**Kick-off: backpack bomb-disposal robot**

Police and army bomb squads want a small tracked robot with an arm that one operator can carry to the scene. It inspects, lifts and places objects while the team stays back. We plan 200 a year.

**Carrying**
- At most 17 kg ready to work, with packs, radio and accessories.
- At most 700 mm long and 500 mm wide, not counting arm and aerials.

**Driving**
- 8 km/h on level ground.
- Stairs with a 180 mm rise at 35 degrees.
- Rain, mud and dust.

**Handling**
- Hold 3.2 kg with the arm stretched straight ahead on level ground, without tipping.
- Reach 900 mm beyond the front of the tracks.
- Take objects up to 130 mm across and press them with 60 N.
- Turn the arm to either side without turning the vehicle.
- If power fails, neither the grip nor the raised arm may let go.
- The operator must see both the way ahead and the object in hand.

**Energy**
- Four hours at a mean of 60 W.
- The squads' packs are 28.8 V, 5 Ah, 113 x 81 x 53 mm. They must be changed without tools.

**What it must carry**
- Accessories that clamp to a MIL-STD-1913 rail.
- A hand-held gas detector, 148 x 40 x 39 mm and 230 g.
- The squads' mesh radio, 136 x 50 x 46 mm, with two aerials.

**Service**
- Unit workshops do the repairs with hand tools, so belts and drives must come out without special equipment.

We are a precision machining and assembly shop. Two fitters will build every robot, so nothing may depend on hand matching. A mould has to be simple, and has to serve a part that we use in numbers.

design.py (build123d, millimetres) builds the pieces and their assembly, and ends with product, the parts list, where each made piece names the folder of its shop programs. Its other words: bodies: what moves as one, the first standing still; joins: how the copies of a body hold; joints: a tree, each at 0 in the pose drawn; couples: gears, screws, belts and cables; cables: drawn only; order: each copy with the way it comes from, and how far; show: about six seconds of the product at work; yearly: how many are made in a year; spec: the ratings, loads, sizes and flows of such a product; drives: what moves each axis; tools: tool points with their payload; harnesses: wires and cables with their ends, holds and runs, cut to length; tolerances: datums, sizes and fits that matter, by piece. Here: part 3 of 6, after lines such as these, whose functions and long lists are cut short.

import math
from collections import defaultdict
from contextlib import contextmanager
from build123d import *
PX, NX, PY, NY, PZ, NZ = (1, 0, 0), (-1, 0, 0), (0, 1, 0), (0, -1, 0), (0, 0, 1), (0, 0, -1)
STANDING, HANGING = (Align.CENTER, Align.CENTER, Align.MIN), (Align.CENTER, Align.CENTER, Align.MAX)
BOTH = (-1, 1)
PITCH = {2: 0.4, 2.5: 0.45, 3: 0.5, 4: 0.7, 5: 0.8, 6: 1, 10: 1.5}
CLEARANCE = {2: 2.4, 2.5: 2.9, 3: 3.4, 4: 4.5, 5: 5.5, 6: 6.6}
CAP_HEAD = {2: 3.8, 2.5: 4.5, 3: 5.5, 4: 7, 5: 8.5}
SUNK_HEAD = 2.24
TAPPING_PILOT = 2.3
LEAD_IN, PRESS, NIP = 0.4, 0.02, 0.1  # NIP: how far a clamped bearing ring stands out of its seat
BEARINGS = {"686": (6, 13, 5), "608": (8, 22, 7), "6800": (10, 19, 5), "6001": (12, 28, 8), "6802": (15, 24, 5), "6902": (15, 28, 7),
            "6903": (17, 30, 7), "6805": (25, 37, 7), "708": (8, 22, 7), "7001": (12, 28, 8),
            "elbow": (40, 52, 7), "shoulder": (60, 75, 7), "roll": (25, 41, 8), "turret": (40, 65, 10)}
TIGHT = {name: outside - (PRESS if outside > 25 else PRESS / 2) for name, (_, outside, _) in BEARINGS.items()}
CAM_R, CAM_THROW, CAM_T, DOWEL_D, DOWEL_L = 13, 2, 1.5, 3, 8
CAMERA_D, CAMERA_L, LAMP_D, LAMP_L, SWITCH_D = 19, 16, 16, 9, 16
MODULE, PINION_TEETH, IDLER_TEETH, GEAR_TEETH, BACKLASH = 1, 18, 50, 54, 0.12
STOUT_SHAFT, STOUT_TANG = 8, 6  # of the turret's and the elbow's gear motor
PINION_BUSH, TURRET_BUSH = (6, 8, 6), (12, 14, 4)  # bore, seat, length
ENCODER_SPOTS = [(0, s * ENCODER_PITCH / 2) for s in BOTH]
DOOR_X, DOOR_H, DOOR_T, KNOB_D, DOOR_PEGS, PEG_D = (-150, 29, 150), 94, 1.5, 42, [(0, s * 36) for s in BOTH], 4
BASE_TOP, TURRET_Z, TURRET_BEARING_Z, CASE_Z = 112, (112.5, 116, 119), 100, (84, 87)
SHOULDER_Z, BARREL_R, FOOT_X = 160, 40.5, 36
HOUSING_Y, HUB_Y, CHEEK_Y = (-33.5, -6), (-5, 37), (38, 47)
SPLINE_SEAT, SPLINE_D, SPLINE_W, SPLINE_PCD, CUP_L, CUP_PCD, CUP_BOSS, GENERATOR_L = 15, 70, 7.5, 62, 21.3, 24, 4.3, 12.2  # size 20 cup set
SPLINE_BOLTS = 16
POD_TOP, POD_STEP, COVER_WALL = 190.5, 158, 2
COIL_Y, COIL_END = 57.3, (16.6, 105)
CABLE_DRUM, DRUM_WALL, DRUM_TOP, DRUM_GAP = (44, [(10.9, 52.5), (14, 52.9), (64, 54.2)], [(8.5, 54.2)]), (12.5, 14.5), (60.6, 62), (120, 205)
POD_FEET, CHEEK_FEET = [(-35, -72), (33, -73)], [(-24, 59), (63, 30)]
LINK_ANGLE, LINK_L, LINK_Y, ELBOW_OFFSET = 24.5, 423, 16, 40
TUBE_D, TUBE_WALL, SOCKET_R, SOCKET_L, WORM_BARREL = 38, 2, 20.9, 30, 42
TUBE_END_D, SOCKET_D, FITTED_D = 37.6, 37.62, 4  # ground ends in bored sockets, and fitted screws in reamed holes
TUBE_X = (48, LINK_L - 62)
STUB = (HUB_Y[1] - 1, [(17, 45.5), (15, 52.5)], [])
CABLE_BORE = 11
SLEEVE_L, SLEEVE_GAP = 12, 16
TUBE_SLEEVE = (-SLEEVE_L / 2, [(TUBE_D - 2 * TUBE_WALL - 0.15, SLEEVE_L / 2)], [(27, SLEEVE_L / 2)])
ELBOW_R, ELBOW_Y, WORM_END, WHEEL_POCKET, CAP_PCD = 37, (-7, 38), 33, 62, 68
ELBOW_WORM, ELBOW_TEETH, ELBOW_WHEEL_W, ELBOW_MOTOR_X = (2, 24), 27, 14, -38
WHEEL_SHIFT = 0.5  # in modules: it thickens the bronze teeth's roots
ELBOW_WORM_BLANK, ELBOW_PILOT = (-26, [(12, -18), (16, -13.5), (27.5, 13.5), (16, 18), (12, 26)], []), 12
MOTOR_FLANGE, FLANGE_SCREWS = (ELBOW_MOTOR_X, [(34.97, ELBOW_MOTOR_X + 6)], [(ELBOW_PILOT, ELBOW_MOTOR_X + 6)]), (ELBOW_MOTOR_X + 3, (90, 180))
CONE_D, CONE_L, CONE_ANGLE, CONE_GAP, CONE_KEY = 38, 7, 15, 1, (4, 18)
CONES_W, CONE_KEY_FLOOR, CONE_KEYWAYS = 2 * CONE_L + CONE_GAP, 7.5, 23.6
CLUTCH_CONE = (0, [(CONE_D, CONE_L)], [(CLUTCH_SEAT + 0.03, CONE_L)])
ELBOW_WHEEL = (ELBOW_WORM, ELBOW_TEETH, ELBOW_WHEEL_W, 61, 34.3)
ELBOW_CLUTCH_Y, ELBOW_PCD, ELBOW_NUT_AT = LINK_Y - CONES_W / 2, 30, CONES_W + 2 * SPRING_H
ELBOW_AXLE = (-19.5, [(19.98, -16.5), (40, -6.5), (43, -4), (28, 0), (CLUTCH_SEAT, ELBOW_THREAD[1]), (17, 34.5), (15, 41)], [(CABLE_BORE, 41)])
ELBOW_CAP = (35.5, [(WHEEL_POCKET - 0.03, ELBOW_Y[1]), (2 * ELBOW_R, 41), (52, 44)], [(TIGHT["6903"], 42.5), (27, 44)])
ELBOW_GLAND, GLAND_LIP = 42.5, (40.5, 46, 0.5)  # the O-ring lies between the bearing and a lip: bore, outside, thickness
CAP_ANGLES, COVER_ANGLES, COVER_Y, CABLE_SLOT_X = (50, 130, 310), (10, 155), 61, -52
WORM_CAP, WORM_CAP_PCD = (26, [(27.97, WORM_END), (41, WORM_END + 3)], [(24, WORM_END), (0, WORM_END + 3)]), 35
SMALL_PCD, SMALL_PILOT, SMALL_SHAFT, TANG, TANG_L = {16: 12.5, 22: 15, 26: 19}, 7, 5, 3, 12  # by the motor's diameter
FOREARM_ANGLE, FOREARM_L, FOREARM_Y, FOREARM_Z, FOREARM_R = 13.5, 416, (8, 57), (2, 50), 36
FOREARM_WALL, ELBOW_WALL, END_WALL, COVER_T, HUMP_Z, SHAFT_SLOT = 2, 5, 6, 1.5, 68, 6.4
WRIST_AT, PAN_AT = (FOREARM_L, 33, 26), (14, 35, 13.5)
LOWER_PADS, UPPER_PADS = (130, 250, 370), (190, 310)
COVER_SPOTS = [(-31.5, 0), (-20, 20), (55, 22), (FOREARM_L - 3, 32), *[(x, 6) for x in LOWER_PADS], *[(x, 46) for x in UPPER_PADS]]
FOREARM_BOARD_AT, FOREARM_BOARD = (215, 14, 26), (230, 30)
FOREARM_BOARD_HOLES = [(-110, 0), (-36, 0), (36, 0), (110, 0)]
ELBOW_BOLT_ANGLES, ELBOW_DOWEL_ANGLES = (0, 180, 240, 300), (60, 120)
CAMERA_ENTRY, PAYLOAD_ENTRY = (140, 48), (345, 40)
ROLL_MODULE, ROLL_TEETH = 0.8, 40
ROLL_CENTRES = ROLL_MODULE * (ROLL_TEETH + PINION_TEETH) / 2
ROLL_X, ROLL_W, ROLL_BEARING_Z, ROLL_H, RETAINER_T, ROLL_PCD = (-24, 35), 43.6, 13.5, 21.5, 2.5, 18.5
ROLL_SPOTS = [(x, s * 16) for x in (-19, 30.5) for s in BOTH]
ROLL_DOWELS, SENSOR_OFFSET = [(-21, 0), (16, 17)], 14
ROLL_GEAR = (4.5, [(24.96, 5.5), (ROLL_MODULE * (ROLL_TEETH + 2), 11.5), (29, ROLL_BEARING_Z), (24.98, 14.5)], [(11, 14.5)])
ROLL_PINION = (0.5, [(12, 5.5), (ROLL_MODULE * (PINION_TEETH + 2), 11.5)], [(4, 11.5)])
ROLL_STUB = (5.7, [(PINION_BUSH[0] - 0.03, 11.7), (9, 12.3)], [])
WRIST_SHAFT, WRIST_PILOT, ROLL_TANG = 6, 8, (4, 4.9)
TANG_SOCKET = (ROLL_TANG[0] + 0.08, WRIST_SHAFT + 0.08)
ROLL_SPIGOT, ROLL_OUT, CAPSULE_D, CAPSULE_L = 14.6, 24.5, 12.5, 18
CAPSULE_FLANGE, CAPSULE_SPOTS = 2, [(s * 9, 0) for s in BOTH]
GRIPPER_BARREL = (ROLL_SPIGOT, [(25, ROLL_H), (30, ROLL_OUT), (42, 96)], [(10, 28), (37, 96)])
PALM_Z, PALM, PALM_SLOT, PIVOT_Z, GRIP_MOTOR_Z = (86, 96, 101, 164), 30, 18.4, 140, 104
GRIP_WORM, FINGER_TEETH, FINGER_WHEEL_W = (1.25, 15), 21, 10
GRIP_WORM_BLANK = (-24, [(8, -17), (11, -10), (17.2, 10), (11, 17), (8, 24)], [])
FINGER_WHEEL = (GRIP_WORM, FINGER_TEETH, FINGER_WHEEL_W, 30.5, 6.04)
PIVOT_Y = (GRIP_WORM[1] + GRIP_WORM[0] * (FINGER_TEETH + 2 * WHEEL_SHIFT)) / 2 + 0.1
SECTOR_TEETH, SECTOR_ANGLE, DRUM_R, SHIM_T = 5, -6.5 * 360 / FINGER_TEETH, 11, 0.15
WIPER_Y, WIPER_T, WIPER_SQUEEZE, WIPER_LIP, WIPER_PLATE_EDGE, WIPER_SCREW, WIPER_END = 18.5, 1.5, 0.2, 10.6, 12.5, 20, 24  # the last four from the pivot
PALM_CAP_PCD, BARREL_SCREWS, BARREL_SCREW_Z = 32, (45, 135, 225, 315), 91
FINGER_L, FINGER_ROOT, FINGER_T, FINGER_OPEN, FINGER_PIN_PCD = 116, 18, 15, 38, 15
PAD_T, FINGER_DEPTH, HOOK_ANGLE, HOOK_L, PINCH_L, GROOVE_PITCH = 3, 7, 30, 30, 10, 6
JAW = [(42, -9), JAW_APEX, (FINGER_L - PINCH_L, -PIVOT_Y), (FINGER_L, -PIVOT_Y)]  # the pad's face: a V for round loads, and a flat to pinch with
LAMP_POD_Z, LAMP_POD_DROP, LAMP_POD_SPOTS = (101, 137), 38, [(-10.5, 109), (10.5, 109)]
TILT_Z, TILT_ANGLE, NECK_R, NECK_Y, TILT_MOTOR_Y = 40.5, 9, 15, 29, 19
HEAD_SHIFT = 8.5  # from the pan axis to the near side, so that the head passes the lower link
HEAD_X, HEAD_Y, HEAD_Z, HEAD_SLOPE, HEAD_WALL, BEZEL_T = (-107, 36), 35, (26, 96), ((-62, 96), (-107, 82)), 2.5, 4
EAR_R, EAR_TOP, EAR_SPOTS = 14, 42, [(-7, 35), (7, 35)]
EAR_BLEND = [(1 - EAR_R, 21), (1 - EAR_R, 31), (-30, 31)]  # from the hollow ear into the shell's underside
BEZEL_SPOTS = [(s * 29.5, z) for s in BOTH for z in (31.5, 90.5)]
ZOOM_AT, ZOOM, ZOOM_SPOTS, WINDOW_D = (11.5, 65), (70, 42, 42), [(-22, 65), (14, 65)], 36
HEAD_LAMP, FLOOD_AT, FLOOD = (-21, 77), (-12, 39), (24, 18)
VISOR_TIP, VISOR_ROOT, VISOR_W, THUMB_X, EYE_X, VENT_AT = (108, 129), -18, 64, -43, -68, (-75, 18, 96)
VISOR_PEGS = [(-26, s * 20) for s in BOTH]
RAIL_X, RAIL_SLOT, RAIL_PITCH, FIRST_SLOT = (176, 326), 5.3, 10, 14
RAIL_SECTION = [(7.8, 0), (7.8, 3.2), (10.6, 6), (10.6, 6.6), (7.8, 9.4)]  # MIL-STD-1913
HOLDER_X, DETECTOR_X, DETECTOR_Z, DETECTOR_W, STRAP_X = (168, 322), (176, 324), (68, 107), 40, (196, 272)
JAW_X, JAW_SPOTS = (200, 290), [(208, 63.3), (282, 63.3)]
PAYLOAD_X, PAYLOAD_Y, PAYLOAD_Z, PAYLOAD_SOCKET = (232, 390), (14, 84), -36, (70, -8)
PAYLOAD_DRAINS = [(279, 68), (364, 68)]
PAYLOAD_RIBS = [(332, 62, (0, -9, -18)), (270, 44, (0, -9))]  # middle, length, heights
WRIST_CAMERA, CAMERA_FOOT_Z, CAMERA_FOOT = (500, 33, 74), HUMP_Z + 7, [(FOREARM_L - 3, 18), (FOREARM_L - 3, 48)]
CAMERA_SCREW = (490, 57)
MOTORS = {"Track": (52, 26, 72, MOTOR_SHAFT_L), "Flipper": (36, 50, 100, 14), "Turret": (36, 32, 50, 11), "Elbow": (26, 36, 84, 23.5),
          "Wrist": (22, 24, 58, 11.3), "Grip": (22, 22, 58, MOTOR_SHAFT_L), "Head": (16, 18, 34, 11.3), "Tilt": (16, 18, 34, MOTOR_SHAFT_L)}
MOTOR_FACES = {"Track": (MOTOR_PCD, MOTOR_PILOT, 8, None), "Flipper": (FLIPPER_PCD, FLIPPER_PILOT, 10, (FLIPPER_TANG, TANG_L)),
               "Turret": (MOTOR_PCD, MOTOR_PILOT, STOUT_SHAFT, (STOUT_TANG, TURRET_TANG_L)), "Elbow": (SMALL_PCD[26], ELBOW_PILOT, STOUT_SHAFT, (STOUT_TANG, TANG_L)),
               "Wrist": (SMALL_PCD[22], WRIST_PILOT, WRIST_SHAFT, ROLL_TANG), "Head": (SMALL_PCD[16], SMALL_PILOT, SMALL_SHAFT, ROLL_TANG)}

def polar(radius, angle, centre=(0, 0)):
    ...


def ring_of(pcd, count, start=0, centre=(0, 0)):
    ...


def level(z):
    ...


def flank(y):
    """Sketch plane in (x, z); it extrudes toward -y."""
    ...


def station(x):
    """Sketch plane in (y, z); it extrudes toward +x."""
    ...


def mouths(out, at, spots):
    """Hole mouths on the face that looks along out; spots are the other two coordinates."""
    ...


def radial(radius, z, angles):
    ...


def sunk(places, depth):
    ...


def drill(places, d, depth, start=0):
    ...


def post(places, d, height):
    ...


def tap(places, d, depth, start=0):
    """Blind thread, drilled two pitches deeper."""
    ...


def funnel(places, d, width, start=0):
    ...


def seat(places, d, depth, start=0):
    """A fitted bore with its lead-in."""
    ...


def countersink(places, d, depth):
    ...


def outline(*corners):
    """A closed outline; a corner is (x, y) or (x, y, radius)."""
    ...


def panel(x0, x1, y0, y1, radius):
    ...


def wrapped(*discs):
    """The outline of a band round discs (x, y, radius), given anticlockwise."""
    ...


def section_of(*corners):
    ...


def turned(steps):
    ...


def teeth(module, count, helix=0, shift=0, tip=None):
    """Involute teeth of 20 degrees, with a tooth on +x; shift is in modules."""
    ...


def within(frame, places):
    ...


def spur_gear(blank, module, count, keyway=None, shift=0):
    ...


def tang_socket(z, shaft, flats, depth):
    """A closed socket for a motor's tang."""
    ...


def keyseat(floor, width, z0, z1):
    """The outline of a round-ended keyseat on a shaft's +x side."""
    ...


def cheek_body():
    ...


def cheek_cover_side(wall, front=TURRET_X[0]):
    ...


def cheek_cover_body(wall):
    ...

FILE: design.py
def make_cable_drum():
    """It lines the mouth of the hub's bore and turns with it. The cable is tied to its wall, so that it lies still from here to the elbow."""
    (inner, outer), floor = DRUM_WALL, CABLE_DRUM[1][-1][1]
    with BuildPart() as drum:
        revolve(turned(CABLE_DRUM), Axis.Z)
        funnel(on_axis(floor), CABLE_DRUM[2][0][0], 1.5)
        wall = section_of((inner, floor), (outer, floor), (outer, DRUM_TOP[0]), (inner, DRUM_TOP[0]))
        revolve(Rot(0, 0, -DRUM_GAP[0]) * wall, Axis.Z, 360 + DRUM_GAP[0] - DRUM_GAP[1])
        with Locations(*[Rot(0, 0, -COIL_END[1]) * Pos(inner, 0, z) for z in (floor, DRUM_TOP[0] - 1.5)]):
            Box(6, 3.6, 1.5, align=STANDING, mode=Mode.SUBTRACT)  # for the tie
        revolve(turned((DRUM_TOP[0], [(CABLE_DRUM[1][-1][0], DRUM_TOP[1])], [(2 * inner - 1, DRUM_TOP[1])])), Axis.Z)
        drill(mouths(PZ, DRUM_TOP[1], ENCODER_SPOTS), 3.5, 10)  # for the key of the encoder's screws
    return drum.part


def make_cheek_cover():
    """Covers the shoulder's encoder and cable coil, and ducts the arm's cable round behind the hub."""
    screws = mouths(NZ, TURRET_Z[2], CHEEK_FEET)
    with BuildPart() as cover:
        add(cheek_cover_body(0))
        extrude(flank(CHEEK_Y[1] + 1) * cheek_cover_side(COVER_WALL), 1, mode=Mode.SUBTRACT)
        extrude(flank(CHEEK_Y[1] + 1) * cheek_cover_side(0, FOOT_X - 3), 3)  # the back wall, where it overhangs the cheek
        add(cheek_body(), mode=Mode.SUBTRACT)
        add(cheek_cover_body(COVER_WALL), mode=Mode.SUBTRACT)
        with Locations(*screws):
            Box(9, 9, 10, align=HANGING)
        drill(screws, TAPPING_PILOT, 8.5)
    return cover.part


def socket_screws(x):
    return mouths(PZ, SOCKET_R, [(x, LINK_Y)]) + mouths(NZ, -SOCKET_R, [(x, LINK_Y)])


def make_shoulder_hub():
    (near, far), centre, face = HUB_Y, [(0, 0)], CUP_L - SPLINE_SEAT
    mouth = mouths(PX, TUBE_X[0] + SOCKET_L, [(LINK_Y, 0)])
    with BuildLine() as arc:
        CenterArc((0, 0), 27.5, 42, 48)
    with BuildPart() as hub:
        post(mouths(PY, far, centre), 2 * BARREL_R, far - near)
        extrude(flank(far) * outline((0, -21), (42, -21), (42, 21), (0, 21)), far - near)
        fillet([edge for edge in hub.edges().filter_by(Axis.Y) if 30 < edge.center().X < 38], 6.5)
        post(mouth, 2 * SOCKET_R, SOCKET_L + 10)
        revolve(Rot(-90, 0, 0) * turned(STUB), Axis.Y)
        post(mouths(PY, CHEEK_Y[0], centre), 21, CHEEK_Y[0] - far)
        seat(mouths(NY, near, centre), TIGHT["shoulder"], 7)
        drill(mouths(NY, near, centre), 71, face + 1 - near)
        post(mouths(NY, face, centre), 32, 1)
        post(mouths(NY, face - 3, centre), 15.98, 3)
        tap(mouths(NY, face, ring_of(CUP_PCD, 8, 22.5)), 5, 9.2)
        with BuildSketch(flank(far)):  # lightening pockets
            with PolarLocations(0, 3, 0, 342):
                SlotArc(arc.wire(), 19)
        extrude(amount=26, mode=Mode.SUBTRACT)
        drill(mouths(PY, STUB[1][-1][1], centre), CABLE_BORE, STUB[1][-1][1] - LINK_Y)
        drill(mouths(PX, TUBE_X[0], [(24, 0)]), 14, TUBE_X[0])
        seat(mouth, SOCKET_D, SOCKET_L)
        drill(socket_screws(TUBE_X[0] + SOCKET_L / 2), FITTED_D, 4)
    return hub.part


def tube_steps():
    length, end = TUBE_X[1] - TUBE_X[0], SOCKET_L + 0.5
    return 0, [(TUBE_END_D, end), (TUBE_D, length - end), (TUBE_END_D, length)], [(TUBE_D - 2 * TUBE_WALL, length)]


def make_link_tube():
    length = TUBE_X[1] - TUBE_X[0]
    with BuildPart() as tube:
        revolve(Rot(90, 0, 0) * Rot(0, 90, 0) * turned(tube_steps()), Axis.X)
        drill(mouths(PZ, TUBE_D / 2, [(SOCKET_L / 2, 0), (length - SOCKET_L / 2, 0)]), FITTED_D, TUBE_D)
    return tube.part


def make_tube_sleeve():
    """Bonded into each end of the tube, it takes the socket's screws; the cables pass through its gap."""
    with BuildPart() as sleeve:
        revolve(turned(TUBE_SLEEVE), Axis.Z)
        Box(TUBE_D, SLEEVE_GAP, SLEEVE_L, align=(Align.MIN, Align.CENTER, Align.CENTER), mode=Mode.SUBTRACT)
        drill(radial(TUBE_D / 2, 0, (90, 270)), 3, 7)
    return sleeve.part


def worm_frame():
    return Location(Plane((0, LINK_Y, -ELBOW_OFFSET), x_dir=PZ, z_dir=PX))


def make_elbow_housing():
    (near, far), centre, worm = ELBOW_Y, [(0, 0)], (LINK_Y, -ELBOW_OFFSET)
    tube_end, relief = TUBE_X[1] - LINK_L, 7.3
    mouth, nose, lip = mouths(NX, tube_end - SOCKET_L, [worm]), mouths(PX, WORM_END, [worm]), mouths(NY, near - GLAND_LIP[2], centre)
    with BuildPart() as housing:
        post(mouths(PY, far, centre), 2 * ELBOW_R, far - near)
        with BuildSketch(station(-ELBOW_R)):  # the worm's barrel
            with Locations((LINK_Y, -ELBOW_OFFSET / 2)):
                SlotCenterToCenter(ELBOW_OFFSET, WORM_BARREL, rotation=90)
            with Locations((LINK_Y, -16)):
                Rectangle(50, 50, align=(Align.CENTER, Align.MIN), mode=Mode.SUBTRACT)
        extrude(amount=WORM_END + ELBOW_R)
        with Locations((0, LINK_Y, 0)):
            Box(ELBOW_R, WORM_BARREL, 16, align=(Align.MAX, Align.CENTER, Align.MAX))
        post(mouth, 2 * SOCKET_R, SOCKET_L - ELBOW_R - tube_end)
        seat(mouths(PY, far, centre), WHEEL_POCKET, far - 2)
        seat(mouths(PY, 2, centre), TIGHT["elbow"], 7)
        drill(mouths(PY, 2, centre), 47, relief)
        seat(mouths(PY, 2, centre), ELBOW_GLAND, 2 - relief - near, relief)
        post(lip, *GLAND_LIP[1:])
        drill(lip, GLAND_LIP[0], GLAND_LIP[2])
        tap(mouths(PY, far, [polar(CAP_PCD / 2, a) for a in CAP_ANGLES + COVER_ANGLES]), 3, 6)
        seat(nose, 28, WORM_END + 26)
        drill(nose, 25, WORM_END - ELBOW_MOTOR_X - 4)
        tap(mouths(PX, WORM_END, ring_of(WORM_CAP_PCD, 4, 45, worm)), 3, 6)
        seat(mouth, SOCKET_D, SOCKET_L)
        seat(mouth, 35, MOTOR_FLANGE[1][0][1] - tube_end, SOCKET_L)
        drill(within(worm_frame(), radial(WORM_BARREL / 2, *FLANGE_SCREWS)), CLEARANCE[3], 4)
        drill(mouths(PY, far, [(CABLE_SLOT_X, -ELBOW_OFFSET)]), 16, 10)
        drill(within(Pos(0, 0, -ELBOW_OFFSET), socket_screws(tube_end - SOCKET_L / 2)), FITTED_D, 4)
    return housing.part


def make_elbow_cap():
    with BuildPart() as cap:
        revolve(turned(ELBOW_CAP), Axis.Z)
        drill(mouths(PZ, 41, [polar(CAP_PCD / 2, -a) for a in CAP_ANGLES + COVER_ANGLES]), CLEARANCE[3], 3)
        drill(mouths(PZ, 44, ENCODER_SPOTS), 3, 9)
    return cap.part


def make_worm_cap():
    with BuildPart() as cap:
        revolve(turned(WORM_CAP), Axis.Z)
        drill(mouths(PZ, WORM_END + 3, ring_of(WORM_CAP_PCD, 4, 45)), CLEARANCE[3], 3)
    return cap.part


def make_elbow_axle():
    face = -FOREARM_Y[0] - ELBOW_CLUTCH_Y
    with BuildPart() as pin:
        revolve(turned(ELBOW_AXLE), Axis.Z)
        for turn in (0, 180):
            extrude(Rot(0, 0, turn) * keyseat(CONE_KEY_FLOOR, CONE_KEY[0], CONES_W - CONE_KEY[1], CONES_W), 8, mode=Mode.SUBTRACT)
        tap(mouths(NZ, face, [polar(ELBOW_PCD / 2, a) for a in ELBOW_BOLT_ANGLES]), 4, 8.2)
        drill(mouths(NZ, face, [polar(ELBOW_PCD / 2, a) for a in ELBOW_DOWEL_ANGLES]), 5 - PRESS, 9)
    return pin.part


def make_elbow_cover():
    """Covers the elbow's encoder, and the cable on its way from the tube to the hollow axle."""
    shape = lambda wall: wrapped((0, 0, 30 - wall), (CABLE_SLOT_X, -ELBOW_OFFSET, 12 - wall))
    ears = mouths(PY, 43, [polar(CAP_PCD / 2, a) for a in COVER_ANGLES])
    with BuildPart() as cover:
        extrude(flank(COVER_Y) * shape(0), COVER_Y - 33)
        fillet(cover.edges().group_by(Axis.Y)[-1], 4)
        post(ears, 11, 2)
        extrude(flank(COVER_Y - COVER_WALL) * shape(COVER_WALL), COVER_Y, mode=Mode.SUBTRACT)
        drill(mouths(PY, 41, [(0, 0)]), 2 * ELBOW_R + 0.5, 10)
        drill(mouths(PX, 0, [(LINK_Y, -ELBOW_OFFSET)]), WORM_BARREL + 0.4, 80)
        with Locations((ELBOW_MOTOR_X - 0.3, LINK_Y, -ELBOW_OFFSET)):
            Box(40, WORM_BARREL + 0.4, 24.3, align=(Align.MIN, Align.CENTER, Align.MIN), mode=Mode.SUBTRACT)
        drill(ears, CLEARANCE[3], 2)
        drill(sunk(ears, -20), 6, 20)
    return cover.part


def lead_angle(worm):
    return math.degrees(math.atan(worm[0] / worm[1]))


def worm_groove(worm):
    """Root radius, width at the root, and lead of a single-start worm."""
    module, pitch_d = worm
    lead = math.pi * module
    return pitch_d / 2 - 1.25 * module, lead / 2 + BACKLASH - 2.5 * module * math.tan(math.radians(20)), lead


def worm_shaft(blank, worm):
    root, width, lead = worm_groove(worm)
    rise = 2.4 * worm[0]
    top = width / 2 + rise * math.tan(math.radians(20))
    with BuildLine() as path:
        Helix(lead, lead, worm[1] / 2)
    with BuildPart() as groove:
        sweep(section_of((root, -width / 2), (root + rise, -top), (root + rise, top), (root, width / 2)), path.wire(), is_frenet=True)
    with BuildPart() as shaft:
        revolve(Rot(0, 0, 90) * turned(blank), Axis.Z)
        for k in range(-3, 3):
            with Locations((0, 0, k * lead)):
                add(groove.part, mode=Mode.SUBTRACT)
    return shaft.part


def wheel_lead(worm, count):
    return math.pi * worm[0] * count / math.sin(math.radians(lead_angle(worm)))


def throat(worm, count):
    """How far the worm's axis lies from the wheel's, and the radius of the throat about it."""
    return worm[1] / 2 + worm[0] * (count / 2 / math.cos(math.radians(lead_angle(worm))) + WHEEL_SHIFT), worm[1] / 2 - 0.9 * worm[0]


def tooth_rise(worm, z):
    """How far the teeth stand out at z from the wheel's middle, as they wrap the worm."""
    reach = worm[1] / 2 + worm[0]
    return reach - math.sqrt(reach ** 2 - z ** 2)


def worm_wheel(worm, count, width, outside, bore):
    """A throated wheel: its teeth curve round the worm and bear on it along a line."""
    centres, radius = throat(worm, count)
    sections = [Pos(0, 0, z) * Rot(0, 0, 360 * z / wheel_lead(worm, count)) * teeth(worm[0], count, lead_angle(worm), WHEEL_SHIFT + tooth_rise(worm, z) / worm[0], outside / 2 + 0.02)
                for z in (k * width / 4 for k in range(-2, 3))]
    with BuildSketch(Plane.XZ) as hollow:
        with Locations((centres, 0)):
            Circle(radius)
    with BuildPart() as wheel:
        revolve(turned(wheel_blank(width, outside, bore)), Axis.Z)
        revolve(hollow.sketch, Axis.Z, mode=Mode.SUBTRACT)
        loft(sections, mode=Mode.INTERSECT)
    return wheel.part


def wheel_blank(width, outside, bore):
    return -width / 2, [(outside, width / 2)], [(bore, width / 2)]


def make_elbow_worm():
    with BuildPart() as worm:
        add(worm_shaft(ELBOW_WORM_BLANK, ELBOW_WORM))
        tang_socket(ELBOW_WORM_BLANK[0], STOUT_SHAFT, STOUT_TANG, TANG_L)
    return worm.part


def cone_radius(z):
    """At z from a clutch cone's large end."""
    return CONE_D / 2 - z * math.tan(math.radians(CONE_ANGLE))


def make_elbow_wheel():
    with BuildPart() as wheel:
        add(worm_wheel(*ELBOW_WHEEL))
        with Locations(*mouths(PZ, -CONES_W / 2, [(0, 0)]), *mouths(NZ, CONES_W / 2, [(0, 0)])):
            Cone(cone_radius(0), cone_radius(CONE_L), CONE_L, align=STANDING, mode=Mode.SUBTRACT)
    return wheel.part


def make_clutch_cone():
    with BuildPart() as cone:
        Cone(cone_radius(0), cone_radius(CONE_L), CONE_L, align=STANDING)
        revolve(turned(CLUTCH_CONE), Axis.Z, mode=Mode.INTERSECT)
        Box(CONE_KEYWAYS, CONE_KEY[0], CONE_L, align=STANDING, mode=Mode.SUBTRACT)
    return cone.part


def make_motor_flange():
    """Carries the elbow's motor, which goes in after the worm has been screwed into its wheel."""
    with BuildPart() as flange:
        revolve(turned(MOTOR_FLANGE), Axis.Z)
        drill(mouths(NZ, ELBOW_MOTOR_X, small_motor_screws(26)), CLEARANCE[2.5], 6)
        tap(radial(17.5, *FLANGE_SCREWS), 3, 6.5)
    return flange.part


def forearm_side():
    (low, high), r = FOREARM_Z, 8.5
    with BuildSketch() as shape:
        add(outline((0, -FOREARM_R), (52, -34, 10), (86, low, r), (FOREARM_L, low), (FOREARM_L, HUMP_Z), (348, HUMP_Z, r), (334, high, r),
                    (77, high, 3), (59, FOREARM_R, r), (0, FOREARM_R)))
        Circle(FOREARM_R)
    return shape.sketch


def wrist_frame():
    return Location(Plane(WRIST_AT, x_dir=PZ, z_dir=PX))


def small_motor_screws(d):
    return ring_of(SMALL_PCD[d], 2 if d == 16 else 4, 0 if d == 16 else 45)


def make_forearm():
    (far, near), r = FOREARM_Y, 5.5
    low, high, end, shelf = FOREARM_Z[0] + FOREARM_WALL, FOREARM_Z[1] - FOREARM_WALL, FOREARM_L - END_WALL, PAN_AT[2] - END_WALL
    lower = [c for x in LOWER_PADS for c in ((x - 10, low, r), (x - 4, low + 6), (x + 4, low + 6), (x + 10, low, r))]
    upper = [c for x in UPPER_PADS[::-1] for c in ((x + 10, high, r), (x + 4, high - 6), (x - 4, high - 6), (x - 10, high, r))]
    beam = [*lower, (end - 11, low, r), (end, low + 11, r), (end, HUMP_Z - 2, r), (349, HUMP_Z - 2, 6.5), (335, high), *upper]
    elbow = [(78, high, r), (60, 33, r), (60, shelf), (-27, shelf, r), (-27, -18, r), (-9, -32, r), (51, -31.5, 8), (85, low)]
    bosses = mouths(PY, FOREARM_BOARD_AT[1], [(FOREARM_BOARD_AT[0] + x, FOREARM_BOARD_AT[2]) for x, _ in FOREARM_BOARD_HOLES])
    with BuildPart() as arm:
        extrude(flank(near) * forearm_side(), near - far)
        extrude(flank(near) * outline(*beam, *elbow), near - far - ELBOW_WALL, mode=Mode.SUBTRACT)
        extrude(flank(near) * outline(*beam, (88, high, r), (88, low, r)), near - far - FOREARM_WALL, mode=Mode.SUBTRACT)
        x0, x1, y0 = PAN_AT[0] + ROLL_X[0] - 0.3, PAN_AT[0] + ROLL_X[1] + 0.3, far + ELBOW_WALL
        extrude(level(PAN_AT[2]) * outline((x0, y0, 4.2), (x1, y0, 4.2), (x1, near), (x0, near)), FOREARM_R, mode=Mode.SUBTRACT)
        post(bosses, 7, FOREARM_BOARD_AT[1] - far - FOREARM_WALL)
        drill(bosses, 3, FOREARM_BOARD_AT[1] - far)
        tap(mouths(PY, near, COVER_SPOTS), 3, 5.5)
        seat(mouths(NY, far, [(0, 0)]), 20, 3.5)
        drill(mouths(NY, far, [(0, 0)]), 14, ELBOW_WALL)
        drill(mouths(NY, far, [polar(ELBOW_PCD / 2, a) for a in ELBOW_BOLT_ANGLES]), CLEARANCE[4], ELBOW_WALL)
        drill(mouths(NY, far, [polar(ELBOW_PCD / 2, a) for a in ELBOW_DOWEL_ANGLES]), 5.02, 4.2)
        for frame, d, pilot, screw in ((Pos(PAN_AT), 16, SMALL_PILOT, 2), (wrist_frame(), 22, WRIST_PILOT, 2.5)):
            drill([frame], CAPSULE_D + 0.1, END_WALL)
            drill(within(frame, mouths(PZ, 0, CAPSULE_SPOTS)), 2, END_WALL + 0.5)
            drill([frame * Pos(ROLL_CENTRES, 0)], pilot, END_WALL)
            with Locations((frame * Pos(ROLL_CENTRES, 0, -END_WALL / 2)).position):
                Box(SHAFT_SLOT, near, SHAFT_SLOT, align=(Align.CENTER, Align.MIN, Align.CENTER), mode=Mode.SUBTRACT)  # the motor's shaft slides in here
            countersink(within(frame * Pos(ROLL_CENTRES, 0), mouths(PZ, 0, small_motor_screws(d))), screw, END_WALL)
            tap(within(frame, mouths(PZ, 0, ROLL_SPOTS)), 3, END_WALL + 1)
            drill(within(frame, mouths(PZ, 0, ROLL_DOWELS)), DOWEL_D - PRESS, 4.6)
            drill([Pos(0, SENSOR_OFFSET, 0) * frame], 6, END_WALL)
        drill(mouths(PZ, FOREARM_Z[1], [(x, WRIST_AT[1]) for x in UPPER_PADS]) + mouths(NZ, FOREARM_Z[0], [(x, WRIST_AT[1]) for x in LOWER_PADS[1:]]), 3, 8)
        tap(mouths(PZ, HUMP_Z, CAMERA_FOOT), 3, 6)
        drill(mouths(PZ, FOREARM_Z[1], [CAMERA_ENTRY]) + mouths(NZ, FOREARM_Z[0], [PAYLOAD_ENTRY]), 8, FOREARM_WALL)
    return arm.part

def make_forearm_cover():
    with BuildPart() as cover:
        extrude(forearm_side(), COVER_T)
        drill(mouths(PZ, COVER_T, COVER_SPOTS), CLEARANCE[3], COVER_T)
    return cover.part


def make_slot_plug():
    """Shuts the slot by which a motor's shaft came into the forearm."""
    with BuildPart() as plug:
        Box(SHAFT_SLOT - 0.1, 12, END_WALL - 0.1)
    return plug.part


def roll_outline():
    return panel(*ROLL_X, -ROLL_W / 2, ROLL_W / 2, 4.5)


def make_roll_case():
    with BuildPart() as case:
        extrude(roll_outline(), ROLL_H - NIP)
        seat(mouths(PZ, ROLL_H - NIP, [(0, 0)]), 41, ROLL_H - NIP - ROLL_BEARING_Z)
        drill(mouths(NZ, 0, [(0, 0)]), 36, ROLL_BEARING_Z)
        drill(mouths(NZ, 0, [(ROLL_CENTRES, 0)]), 20, ROLL_STUB[1][-1][1])
        with Locations((ROLL_CENTRES, 0)):
            add(plain(ROLL_STUB))
        drill(mouths(PZ, ROLL_H, ROLL_SPOTS), CLEARANCE[3], ROLL_H)
        drill(mouths(NZ, 0, ROLL_DOWELS), DOWEL_D + 0.02, 5)
    return case.part


def make_roll_retainer():
    with BuildPart() as plate:
        extrude(roll_outline(), RETAINER_T)
        Hole(17.5)
        countersink(mouths(PZ, RETAINER_T, ROLL_SPOTS), 3, RETAINER_T)
    return plate.part


def make_roll_gear():
    with BuildPart() as gear:
        add(spur_gear(ROLL_GEAR, ROLL_MODULE, ROLL_TEETH))
        drill(mouths(NZ, ROLL_GEAR[0], ring_of(ROLL_PCD, 4, 45)), CLEARANCE[3], 10)
    return gear.part


def make_roll_pinion():
    with BuildPart() as gear:
        add(spur_gear(ROLL_PINION, ROLL_MODULE, PINION_TEETH))
        Box(*TANG_SOCKET, 2 * TANG_L, mode=Mode.SUBTRACT)
        seat(on_axis(ROLL_PINION[1][1][1]), *PINION_BUSH[1:])
    return gear.part


def make_gripper_barrel():
    with BuildPart() as barrel:
        revolve(turned(GRIPPER_BARREL), Axis.Z)
        tap(mouths(NZ, ROLL_SPIGOT, ring_of(ROLL_PCD, 4, 45)), 3, 8)
        drill(radial(21, BARREL_SCREW_Z, BARREL_SCREWS), CLEARANCE[3], 4)
    return barrel.part


def make_gripper_palm():
    spigot, face, back, nose = PALM_Z
    half, centre = PALM / 2, [(0, 0)]
    side = [(half, back), (half, PIVOT_Z - 31, 8.5), (PIVOT_Y + 8, PIVOT_Z - 5, 8), (PIVOT_Y + 8, PIVOT_Z + 6, 8)]
    with BuildPart() as palm:
        revolve(turned((spigot, [(36.97, back)], [])), Axis.Z)
        post(mouths(PZ, back, centre), 43, back - face)
        extrude(station(0) * outline(*side, (WIPER_Y, nose), (-WIPER_Y, nose), *[(-c[0], *c[1:]) for c in side[::-1]]), half, both=True)
        with BuildSketch(flank(0)):  # the window in which worm and wheels meet
            with Locations((0, PIVOT_Z)):
                RectangleRounded(PALM_SLOT, 32, 4.2)
        extrude(amount=PALM, both=True, mode=Mode.SUBTRACT)
        with Locations(*[(0, s * (WIPER_Y + 10), PIVOT_Z) for s in BOTH]):
            Box(PALM_SLOT, 20, 64, mode=Mode.SUBTRACT)
        seat(mouths(PZ, nose, centre), 22, 48)
        drill(mouths(PZ, nose, centre), 20, nose - GRIP_MOTOR_Z - 4)
        drill(mouths(NZ, spigot, centre), 23, GRIP_MOTOR_Z - spigot)
        drill(mouths(NZ, GRIP_MOTOR_Z, centre), SMALL_PILOT, 4)
        drill(mouths(NZ, GRIP_MOTOR_Z, small_motor_screws(22)), CLEARANCE[2.5], 4)
        drill(mouths(PX, half, [(s * PIVOT_Y, PIVOT_Z) for s in BOTH]), 6 - PRESS, PALM)
        tap(mouths(PZ, nose, ring_of(PALM_CAP_PCD, 4, 45)), 3, 5.5)
        tap([place * Pos(WIPER_SCREW, 0) for place in wiper_seats()], 3, 4.2)
        drill(radial(18.5, BARREL_SCREW_Z, BARREL_SCREWS), 3, 8)
        tap(mouths(NX, -half, LAMP_POD_SPOTS), 3, 6)
        drill(mouths(NZ, spigot, [(-15.8, 0)]), 3.2, back + 3 - spigot)  # for the lamp's leads
    return palm.part


def wiper_seats():
    """On the palm's flanks, with x running away from a finger's pivot."""
    return [Location(Plane((0, side * WIPER_Y, PIVOT_Z), x_dir=(0, 0, way), z_dir=(0, side, 0))) for side in BOTH for way in BOTH]


def wiper_leaf(edge, width, thickness):
    with BuildPart() as leaf:
        extrude(panel(edge, WIPER_END, -width / 2, width / 2, 0.3), thickness)
        drill(mouths(PZ, thickness, [(WIPER_SCREW, 0)]), CLEARANCE[3], thickness)
    return leaf.part


def make_finger_wiper():
    return wiper_leaf(WIPER_LIP, PALM_SLOT, WIPER_T)


def make_wiper_plate():
    return wiper_leaf(WIPER_PLATE_EDGE, PALM_SLOT - 0.3, COVER_T)


def make_palm_cap():
    with BuildPart() as cap:
        with BuildSketch():
            RectangleRounded(PALM, PALM, 3)
        extrude(amount=3.5)
        drill(mouths(NZ, 0, [(0, 0)]), 18, 1)
        drill(mouths(NZ, 0, ring_of(PALM_CAP_PCD, 4, 45)), CLEARANCE[3], 3.5)
    return cap.part


def make_grip_worm():
    with BuildPart() as worm:
        add(worm_shaft(GRIP_WORM_BLANK, GRIP_WORM))
        with Locations((0, 0, GRIP_WORM_BLANK[0])):
            Box(TANG + 0.06, 14, 6, align=STANDING, mode=Mode.SUBTRACT)  # for the motor's tang
    return worm.part


def make_finger_wheel():
    """Its pins stand a quarter pitch from a tooth, so that turned over it meshes on the worm's other side."""
    half, far = SECTOR_TEETH * 180 / FINGER_TEETH, 2 * DRUM_R
    with BuildSketch() as back:
        Circle(far)
        Circle(DRUM_R, mode=Mode.SUBTRACT)
        add(outline((0, 0), polar(2 * far, -half), polar(2 * far, half)), mode=Mode.SUBTRACT)
        fillet([corner for corner in back.vertices() if 0 < corner.X < DRUM_R], 1.6)
    with BuildPart() as wheel:
        add(worm_wheel(*FINGER_WHEEL))
        extrude(back.sketch, FINGER_WHEEL_W, both=True, mode=Mode.SUBTRACT)
        with PolarLocations(FINGER_PIN_PCD / 2, 2, 90 / FINGER_TEETH):
            Hole(1.5)
    return wheel.part


def behind_jaw(depth):
    return [(x, y + depth) for x, y in JAW]


def pad_back():
    root, apex, hook, tip = behind_jaw(PAD_T)
    return [root, (*apex, 9), hook, tip]


def make_finger():
    """x runs from the pivot to the tip, and the jaw looks toward -y."""
    _, knuckle, hook, tip = behind_jaw(PAD_T + FINGER_DEPTH)
    with BuildPart() as finger:
        with BuildSketch() as side:  # cranked round the wiper
            add(outline((0, 2.5), (26, 2.5, 6), *pad_back(), (*tip, 3), (*hook, 8), (*knuckle, 20), (44, 7.5, 20), (20, 13.5, 20), polar(DRUM_R, 96)))
            with Locations(Rot(0, 0, 45)):
                Circle(DRUM_R)
            fillet(side.vertices().sort_by_distance((DRUM_R, 2.5, 0))[0], 3.2)
        extrude(amount=FINGER_ROOT / 2, both=True)
        with Locations(*[(30, 0, s * (FINGER_T / 2 + 5)) for s in BOTH]):
            Box(FINGER_L, 60, 10, align=(Align.MIN, Align.CENTER, Align.CENTER), mode=Mode.SUBTRACT)
        with BuildSketch(flank(0)):  # the fork for its wheel
            RectangleRounded(31, FINGER_WHEEL_W + 0.1, 4.2)
        extrude(amount=20, both=True, mode=Mode.SUBTRACT)
        Hole(3.02)
        with PolarLocations(FINGER_PIN_PCD / 2, 2, SECTOR_ANGLE):
            Hole((3 - PRESS) / 2)
    return finger.part


def make_finger_pad():
    root, apex, hook, tip = JAW
    grooves = [Vector(apex) + (Vector(end) - Vector(apex)).normalized() * k * GROOVE_PITCH for end in (root, hook) for k in range(1, 6)]
    with BuildPart() as pad:
        with BuildSketch():
            add(outline(root, (*apex, 6), hook, tip, *pad_back()[::-1]))
            with Locations(*grooves):
                Circle(0.8, mode=Mode.SUBTRACT)
        extrude(amount=FINGER_T)
    return pad.part


def make_gripper_lamp_pod():
    (z0, z1), top = LAMP_POD_Z, -PALM / 2
    screws = mouths(NX, top - 3, LAMP_POD_SPOTS)
    with BuildPart() as pod:
        extrude(flank(0) * outline((top, z0), (top, z1), (-LAMP_POD_DROP, z1), (-LAMP_POD_DROP, z0, 4)), 17, both=True)
        chamfer([e for e in pod.edges() if abs(e.center().Y) > 16 and e.center().X < top - 1], 1.5)
        drill(mouths(PZ, z1, [(top - 12, 0)]), LAMP_D, 20)
        with Locations((top, 0, z0)):
            Box(5, 8, 20, align=(Align.MAX, Align.CENTER, Align.MIN), mode=Mode.SUBTRACT)
        with Locations((top, 0, z0 + 2)):
            Box(17, 8, 20, align=(Align.MAX, Align.CENTER, Align.MIN), mode=Mode.SUBTRACT)
        drill(screws, CLEARANCE[3], 3)
        drill(sunk(screws, -20), 6.5, 20)
    return pod.part


def make_neck():
    axis, near, far, wall = [(0, TILT_Z)], HEAD_SHIFT + NECK_Y, HEAD_SHIFT - NECK_Y, HEAD_SHIFT - TILT_MOTOR_Y
    with BuildPart() as neck:
        with BuildSketch(flank(HEAD_SHIFT)):
            with Locations(*axis):
                Circle(NECK_R)
                Rectangle(2 * NECK_R, TILT_Z - ROLL_OUT, align=(Align.CENTER, Align.MAX))
        extrude(amount=NECK_Y, both=True)
        revolve(turned((ROLL_SPIGOT, [(25, ROLL_H), (29, ROLL_OUT + 1)], [])), Axis.Z)
        seat(mouths(PY, near, axis) + mouths(NY, far, axis), 24, 5)
        drill(mouths(PY, near, axis), 22.5, near - wall)
        drill(mouths(NY, far, axis), 21, wall - far - 4)
        drill(mouths(PY, wall, axis), SMALL_PILOT, 4)
        countersink(mouths(NY, wall - 4, ring_of(SMALL_PCD[16], 2, 0, axis[0])), 2, 4)
        drill(mouths(NZ, ROLL_SPIGOT, [(0, 0)]), 11, TILT_Z - ROLL_SPIGOT)
        tap(mouths(NZ, ROLL_SPIGOT, ring_of(ROLL_PCD, 4, 45)), 3, 8)
    return neck.part


def head_body(wall):
    (x0, x1), (z0, z1), (brow, nape) = HEAD_X, HEAD_Z, HEAD_SLOPE
    with BuildPart() as body:
        side = outline((x1, z0 + wall), (x1, z1 - wall), (brow[0], brow[1] - wall), (x0 + wall, nape[1] - wall * 0.7), (x0 + wall, z0 + wall))
        extrude(flank(0) * side, HEAD_Y - wall, both=True)
        fillet([edge for edge in body.edges() if edge.center().X < x1 - 1], 5 - wall)
    return body.part


def ear_shape(top, inset=0):
    with BuildSketch() as shape:
        Circle(EAR_R - inset)
        add(outline((inset - EAR_R, 0), (EAR_R - inset, 0), (EAR_R - inset, top - inset, 3), (inset - EAR_R, top - inset, 3)))
    return shape.sketch


def make_head_shell():
    top, centre = HEAD_Z[1], [(0, 0)]
    corners, vent = mouths(PX, HEAD_X[1], BEZEL_SPOTS), [Pos(VENT_AT)]
    with BuildPart() as shell:
        extrude(flank(NECK_Y + 12) * ear_shape(EAR_TOP), 11.5)  # the hollow ear that the cable climbs
        fillet(shell.edges().group_by(Axis.Y)[-1], 2.5)
        add(head_body(0))
        extrude(flank(HEAD_Y) * outline(*EAR_BLEND), HEAD_WALL)
        extrude(flank(0) * outline((EYE_X - 12, 84), (EYE_X + 13, 88), (EYE_X + 8, 114, 6), (EYE_X - 1, 123, 4), (EYE_X - 8, 112, 6)), 4, both=True)
        drill(mouths(PY, 4, [(EYE_X, 108)]), 6, 8)  # tether eye
        post(vent, 14, 13)
        add(head_body(HEAD_WALL), mode=Mode.SUBTRACT)
        post(mouths(NY, NECK_Y, centre), 17.5, 0.5)
        post(mouths(NY, NECK_Y - 5, centre), 14.8, 5)  # bonded into its bearing
        extrude(flank(NECK_Y + 10) * ear_shape(EAR_TOP, HEAD_WALL), 7.5, mode=Mode.SUBTRACT)
        drill(mouths(NY, NECK_Y - 5, centre), 10.5, 9)
        with Locations((0, 1 - HEAD_Y, HEAD_Z[0] + 2)):
            Box(2 * EAR_R + 6, 10, 17, align=(Align.CENTER, Align.MIN, Align.MIN))
        extrude(flank(3 - HEAD_Y) * ear_shape(EAR_TOP, -0.2), 3, mode=Mode.SUBTRACT)
        drill(mouths(NY, -HEAD_Y, EAR_SPOTS), TAPPING_PILOT, 11)
        post(corners, 7.5, 12)
        drill(corners, TAPPING_PILOT, 10)
        drill(mouths(PY, HEAD_Y, ZOOM_SPOTS), CLEARANCE[3], HEAD_WALL)
        post(mouths(PZ, top, [(THUMB_X, 0)]), 14, 11.5)
        drill(mouths(PZ, top, [(THUMB_X, 0)]), 7, 10.5)
        drill(vent, 6.1, 16)
        post(mouths(PZ, top + 2.5, VISOR_PEGS), PEG_D, 3)
    return shell.part


def make_head_ear():
    """The arm by which the tilt motor turns the head."""
    with BuildPart() as ear:
        extrude(flank(HEAD_Y) * ear_shape(EAR_TOP), 3)
        post(mouths(NY, NECK_Y + 0.5, [(0, 0)]), 2 * EAR_R, HEAD_Y - 3 - NECK_Y - 0.5)
        post(mouths(NY, NECK_Y, [(0, 0)]), 17.5, 0.5)
        post(mouths(NY, NECK_Y - 5, [(0, 0)]), 15, 5)
        chamfer(ear.edges().group_by(Axis.Y)[0], LEAD_IN)
        drill(mouths(PY, HEAD_Y, [(0, 0)]), SMALL_SHAFT + 0.02, 11)
        drill(mouths(PY, HEAD_Y, EAR_SPOTS), CLEARANCE[3], 3)
        drill(mouths(PX, EAR_R, [(HEAD_Y - 2.7, 0)]), 3, EAR_R - 1)
    return ear.part


def make_head_bezel():
    back, face = HEAD_X[1], HEAD_X[1] + BEZEL_T
    with BuildPart() as bezel:
        with BuildSketch(station(back)):
            with Locations((0, sum(HEAD_Z) / 2)):
                RectangleRounded(2 * HEAD_Y, HEAD_Z[1] - HEAD_Z[0], 5)
        extrude(amount=BEZEL_T)
        chamfer(bezel.edges().group_by(Axis.X)[-1], 1)
        with BuildSketch(station(back)):
            with Locations(FLOOD_AT):
                RectangleRounded(*FLOOD, 3.2)
        extrude(amount=BEZEL_T, mode=Mode.SUBTRACT)
        drill(mouths(PX, face, [ZOOM_AT]), WINDOW_D + 0.2, 2.5)
        drill(mouths(PX, face, [ZOOM_AT]), WINDOW_D - 4, BEZEL_T)
        drill(mouths(PX, face, [HEAD_LAMP]), LAMP_D, BEZEL_T)
        drill(mouths(PX, face, BEZEL_SPOTS), CLEARANCE[3], BEZEL_T)
    return bezel.part


def make_visor():
    top, (x, z), front = HEAD_Z[1], VISOR_TIP, HEAD_X[1] + BEZEL_T
    with BuildPart() as visor:
        blade = outline((THUMB_X - 10, top), (VISOR_ROOT, top), (x, z - 3, 1), (x, z, 1), (VISOR_ROOT, top + 3, 20), (THUMB_X - 10, top + 3))
        extrude(flank(0) * blade, VISOR_W / 2, both=True)
        cheek = outline((VISOR_ROOT, top), (front, top), (front + 12, top + 15, 10), (x - 12, z - 4.5), (VISOR_ROOT, top + 1))
        for y in (VISOR_W / 2 - 3, 5.5 - VISOR_W / 2):
            extrude(flank(y) * cheek, 2.5)
        extrude(level(top) * panel(THUMB_X - 10, x, -VISOR_W / 2, VISOR_W / 2, 8), z - top, mode=Mode.INTERSECT)
        drill(mouths(PZ, top + 3, [(THUMB_X, 0)]), CLEARANCE[6], 3)
        drill(mouths(PZ, top + 3, VISOR_PEGS), PEG_D + 0.4, 3)
    return visor.part


def make_rail_jaw():
    """Rocks on its heel as the screws draw it onto the rail."""
    across = outline((8.1, 1.5), (17, 1.5, 1), (17, 16.5, 1), (14, 16.5), (14, 15.3), (14.5, 15.3), (14.5, 9), (11, 9), (11, 6.4), (8.1, 3.5))
    with BuildPart() as jaw:
        extrude(Pos(0, 0, FOREARM_Z[1]) * (station(JAW_X[0]) * across), JAW_X[1] - JAW_X[0])
        drill(mouths(PY, 17, JAW_SPOTS), CLEARANCE[3], 3)
    return jaw.part


def make_accessory_rail():
    length, top = RAIL_X[1] - RAIL_X[0], RAIL_SECTION[-1][1]
    screws = mouths(PZ, top, [(x - RAIL_X[0], 0) for x in UPPER_PADS])
    with BuildPart() as rail:
        extrude(station(0) * outline(*RAIL_SECTION, *[(-y, z) for y, z in RAIL_SECTION[::-1]]), length)
        with Locations(*[(x, 0, top) for x in range(FIRST_SLOT, length - 10, RAIL_PITCH)]):
            Box(RAIL_SLOT, 24, 3, align=HANGING, mode=Mode.SUBTRACT)
        drill(screws, CLEARANCE[3], top)
        drill(screws, 6.5, top - 3)
    return rail.part


def make_detector_holder():
    """Hooks over the rail's far edge, and a jaw clamps the near one; y = 0 is the rail's middle."""
    (x0, x1), (z0, z1), foot = HOLDER_X, DETECTOR_Z, FOREARM_Z[1] + 1.5
    middle = (0, (z0 + z1) / 2)
    with BuildPart() as holder:
        extrude(station(x0) * outline((-14, foot), (14, foot), (14, z0 - 4), (22.5, z0 + 5, 3), (22.5, z0 + 14), (-22.5, z0 + 14), (-22.5, z0 + 5, 3), (-14, z0 - 4)), x1 - x0)
        for x, length in ((x0, DETECTOR_X[0] - x0), *[(x, 14) for x in STRAP_X]):
            with BuildSketch(station(x)):
                with Locations(middle):
                    RectangleRounded(DETECTOR_W + 6, z1 - z0 + 6, 4 if x == x0 else 16)
            extrude(amount=length)
        with BuildSketch(station(DETECTOR_X[0])):
            with Locations(middle):
                RectangleRounded(DETECTOR_W + 0.5, z1 - z0 + 0.5, 13)
        extrude(amount=x1 - x0, mode=Mode.SUBTRACT)
        hook = outline((20, 0), (20, 9.4), (-7.8, 9.4), (-10.9, 6.3), (-8.1, 3.5), (-8.1, 0))
        extrude(Pos(0, 0, FOREARM_Z[1]) * (station(x0) * hook), x1 - x0, mode=Mode.SUBTRACT)
        with Locations((RAIL_X[0] + FIRST_SLOT + 7 * RAIL_PITCH, 0, FOREARM_Z[1] + RAIL_SECTION[-1][1])):
            Box(RAIL_SLOT - 0.3, 12, 2.6, align=HANGING)  # the lug that enters a slot of the rail
        for x in (STRAP_X[0] + 18, STRAP_X[1] + 18):
            extrude(level(foot) * panel(x, x + 26, -7, 7, 3), z0 - foot, mode=Mode.SUBTRACT)
        extrude(flank(24) * panel(JAW_X[0] - 2, JAW_X[1] + 2, foot, z0 - 1, 1), 10, mode=Mode.SUBTRACT)
        drill(mouths(PY, 14, JAW_SPOTS), TAPPING_PILOT, 12)
        drill(mouths(NX, x0, [middle]), CLEARANCE[4], DETECTOR_X[0] - x0)
        drill(mouths(NX, x0, [middle]), 8.5, 4)
    return holder.part


def payload_body(wall):
    (x0, x1), (y0, y1), top = PAYLOAD_X, PAYLOAD_Y, FOREARM_Z[0]
    beside = FOREARM_Y[1] + COVER_T + 2.2 + wall
    sill = [(beside, top - wall), (FOREARM_Y[1] - 4, top - wall), (FOREARM_Y[1] - 4, top)] if wall else [(beside, top)]  # it seals under the forearm
    with BuildPart() as body:
        across = outline((y0 + wall, top), (y0 + wall, PAYLOAD_Z + wall, 6 - wall), (y1 - wall, PAYLOAD_Z + wall, 6 - wall), (y1 - wall, 8 - wall, 6 - wall),
                         (beside, 26 - 2 * wall), *sill)
        extrude(station(x0 + wall) * across, x1 - x0 - 2 * wall)
        side = outline((x0 + wall, 30), (x0 + wall, -26 + wall, 5 - wall), (x0 + 44, PAYLOAD_Z - 1 + wall), (x1 - 22, PAYLOAD_Z - 1 + wall),
                       (x1 - wall, -20 + wall, 6 - wall), (x1 - wall, 8 - wall, 6 - wall), (x1 - 40, 30 - wall))
        extrude(flank(y1) * side, y1, mode=Mode.INTERSECT)
    return body.part


def make_payload_pod():
    screws = mouths(NZ, FOREARM_Z[0] - 3, [(x, WRIST_AT[1]) for x in LOWER_PADS[1:]])
    with BuildPart() as pod:
        add(payload_body(0))
        add(payload_body(COVER_WALL), mode=Mode.SUBTRACT)
        post(sunk(screws, -40), 10, 43)
        add(payload_body(0), mode=Mode.INTERSECT)
        drill(sunk(screws, -40), 7, 40)
        drill(screws, CLEARANCE[3], 3)
        drill(mouths(NX, PAYLOAD_X[0], [PAYLOAD_SOCKET]), 16, COVER_WALL)
        drill(mouths(NZ, PAYLOAD_Z, PAYLOAD_DRAINS), 2.5, COVER_WALL)
        with BuildSketch(flank(PAYLOAD_Y[1])):
            for x, length, heights in PAYLOAD_RIBS:
                with Locations(*[(x, z) for z in heights]):
                    SlotOverall(length, 3)
        extrude(amount=-1.5)
    return pod.part


def make_wrist_camera_mount():
    """It overhangs the wrist, and leans on the roll case when it is knocked."""
    (x, y, z), case = WRIST_CAMERA, WRIST_AT[2] + ROLL_X[1] + 0.3
    side = outline((396, HUMP_Z), (417, HUMP_Z), (417, case), (441.5, case), (441.5, 50), (x, 50, 3), (x, 91, 5), (461, 91, 3), (455, 62, 2), (450, 62, 2),
                   (442, CAMERA_FOOT_Z - 4, 3), (428, CAMERA_FOOT_Z, 3), (396, CAMERA_FOOT_Z, 4))
    with BuildPart() as mount:
        extrude(flank(y) * side, 19, both=True)
        extrude(station(x) * outline((y - 19, 0), (y + 19, 0), (y + 19, 91, 6), (y - 19, 91, 6)), -x, mode=Mode.INTERSECT)
        with BuildSketch(level(50)):  # hollow from below
            with Locations((479, y)):
                RectangleRounded(32, 32, 3)
        extrude(amount=38, mode=Mode.SUBTRACT)
        drill(mouths(PX, x, [(y, z)]), CAMERA_D, 8)
        drill(mouths(PX, x, [(y, z + 4)]), 9, 46)
        drill(mouths(PZ, CAMERA_FOOT_Z, CAMERA_FOOT), CLEARANCE[3], CAMERA_FOOT_Z - HUMP_Z)
        drill(camera_screws(), CLEARANCE[3], 6)
    return mount.part


def camera_screws():
    return mouths(PY, WRIST_CAMERA[1] + 19, [CAMERA_SCREW]) + mouths(NY, WRIST_CAMERA[1] - 19, [CAMERA_SCREW])


def make_camera_floor():
    """Shuts the wrist camera's housing from below."""
    x, y, _ = WRIST_CAMERA
    with BuildPart() as floor:
        extrude(level(50) * panel(x - 36.8, x - 5.2, y - 15.9, y + 15.9, 3), 11)
        with Locations((CAMERA_SCREW[0] - 4, y, 52)):
            Box(40, 40, 10, align=(Align.MAX, Align.CENTER, Align.MIN), mode=Mode.SUBTRACT)
        drill(camera_screws(), TAPPING_PILOT, 19)
    return floor.part


def plain(steps):
    with BuildPart() as part:
        revolve(turned(steps), Axis.Z)
    return part.part


def make_screw(kind, d, length):
    r, tip = d / 2, [(0, -length), (0.38 * d, -length), (d / 2, 0.12 * d - length)]
    head, top, key = {
        "Cap": lambda: ([(r, 0), (CAP_HEAD[d] / 2, 0), (CAP_HEAD[d] / 2, 0.9 * d), (CAP_HEAD[d] / 2 - 0.1 * d, d)], d, 0.8 * d),
        "Button": lambda: ([(r, 0), (button(d), 0), (button(d), 0.1 * d), (0.78 * button(d), 0.36 * d), (0.42 * d, 0.55 * d)], 0.55 * d, 0.62 * d),
        "Countersunk": lambda: ([(r, r - SUNK_HEAD * r), (SUNK_HEAD * r, 0)], 0, 0.62 * d),
        "Set": lambda: ([(r, 0)], 0, 0.5 * d),
        "Tapping": lambda: ([(r, 0), (2.75, 0), (2.75, 1.4), (1.8, 2.4)], 2.4, 2),
    }[kind]()
    with BuildPart() as screw:
        revolve(section_of(*tip, *head, (0, top)), Axis.Z)
        with BuildSketch(level(top)):
            RegularPolygon(key / 2, 6, major_radius=False)
        extrude(amount=-0.42 * d, mode=Mode.SUBTRACT)
    return screw.part


def button(d):
    return 0.95 * d if d < 6 else 0.875 * d


def make_fitted_screw():
    with BuildPart() as screw:
        revolve(turned((-7.3, [(3, -4), (FITTED_D - 0.02, 0), (7, 3)], [])), Axis.Z)
        with BuildSketch(level(3)):
            RegularPolygon(1, 6, major_radius=False)
        extrude(amount=-2, mode=Mode.SUBTRACT)
    return screw.part


def make_bearing_inner(name):
    bore, _, width = BEARINGS[name]
    return plain((0, [(bearing_lands(name)[0], width)], [(bore, width)]))


def make_bearing_outer(name):
    """The outer ring with its cage and its two seals."""
    _, outside, width = BEARINGS[name]
    land, row = [d / 2 + 0.08 for d in bearing_lands(name)]
    half = [(land, 0.4), (row, 0.4), (row, 0), (outside / 2 - 0.3, 0), (outside / 2, 0.3)]
    with BuildPart() as ring:
        revolve(section_of(*half, *[(r, width - z) for r, z in half[::-1]]), Axis.Z)
    return ring.part


def bearing_lands(name):
    bore, outside, _ = BEARINGS[name]
    return bore + 0.32 * (outside - bore), bore + 0.68 * (outside - bore)


def motor_face(name):
    return MOTOR_FACES.get(name) or (SMALL_PCD[MOTORS[name][0]], SMALL_PILOT, SMALL_SHAFT, (TANG, TANG_L))


def make_motor(name):
    d, gearbox, length, _ = MOTORS[name]
    _, pilot, shaft, _ = motor_face(name)
    with BuildPart() as motor:
        revolve(turned((-length, [(d - 1, 8 - length), (d - 0.4, -gearbox), (d, 0), (pilot - 0.02, 2)], [(0, -12.1), (shaft + 0.06, 2)])), Axis.Z)
        for thread in motor_threads(name):
            drill([Pos(thread["from"])], thread["d"], 6)
    return motor.part


def motor_threads(name):
    d = MOTORS[name][0]
    return threads(mouths(PZ, 0, ring_of(motor_face(name)[0], 4, 45) if d > 30 else small_motor_screws(d)), 3 if d > 30 else 2.5 if d > 16 else 2, 6)


def threads(places, d, depth, male=False, pitch=None):
    return [{"male": male, "d": d, "pitch": pitch or PITCH[d], "from": tuple(a.position), "to": tuple(b.position)} for a, b in zip(places, sunk(places, depth))]


def make_motor_shaft(name):
    length, (_, _, d, tang) = MOTORS[name][3], motor_face(name)
    with BuildPart() as shaft:
        revolve(turned((-12, [(d, length)], [])), Axis.Z)
        if tang:
            with Locations(*[(s * (tang[0] / 2 + 1), 0, length) for s in BOTH]):
                Box(2, d, tang[1], align=HANGING, mode=Mode.SUBTRACT)
        else:
            with Locations((3.8, 0, length - 6)):
                Box(2, 1.98, 10)  # its key
    return shaft.part


def make_circular_spline():
    with BuildPart() as ring:
        revolve(turned((0, [(SPLINE_D - 0.02, SPLINE_W)], [(50.9, SPLINE_W)])), Axis.Z)
        with PolarLocations(SPLINE_PCD / 2, SPLINE_BOLTS):
            Hole(1.75)
    return ring.part


def make_flexspline():
    low = -CUP_L
    wall = [(8, low), (16, low), (16, low + 0.3), (22.8, low + 0.3), (24.9, low + 2.4), (24.9, -0.6), (25.2, 0), (25.2, SPLINE_W), (24.3, SPLINE_W),
            (24.3, low + 2.7), (22.5, low + 0.9), (16, low + 0.9), (16, low + CUP_BOSS), (8, low + CUP_BOSS)]
    with BuildPart() as cup:
        revolve(section_of(*wall), Axis.Z)
        with PolarLocations(CUP_PCD / 2, 8, 22.5):
            Hole(CLEARANCE[5] / 2)
    return cup.part


def make_wave_generator():
    with BuildPart() as plug:
        revolve(turned((0, [(48.3, SPLINE_W - 0.3), (20.9, GENERATOR_L)], [(9, GENERATOR_L)])), Axis.Z)
        revolve(section_of((19.4, 4), (22.2, 4), (22.2, 8), (19.4, 8)), Axis.Z, mode=Mode.SUBTRACT)
        Box(5.9, 3, GENERATOR_L, align=(Align.MIN, Align.CENTER, Align.MIN), mode=Mode.SUBTRACT)
    return plug.part
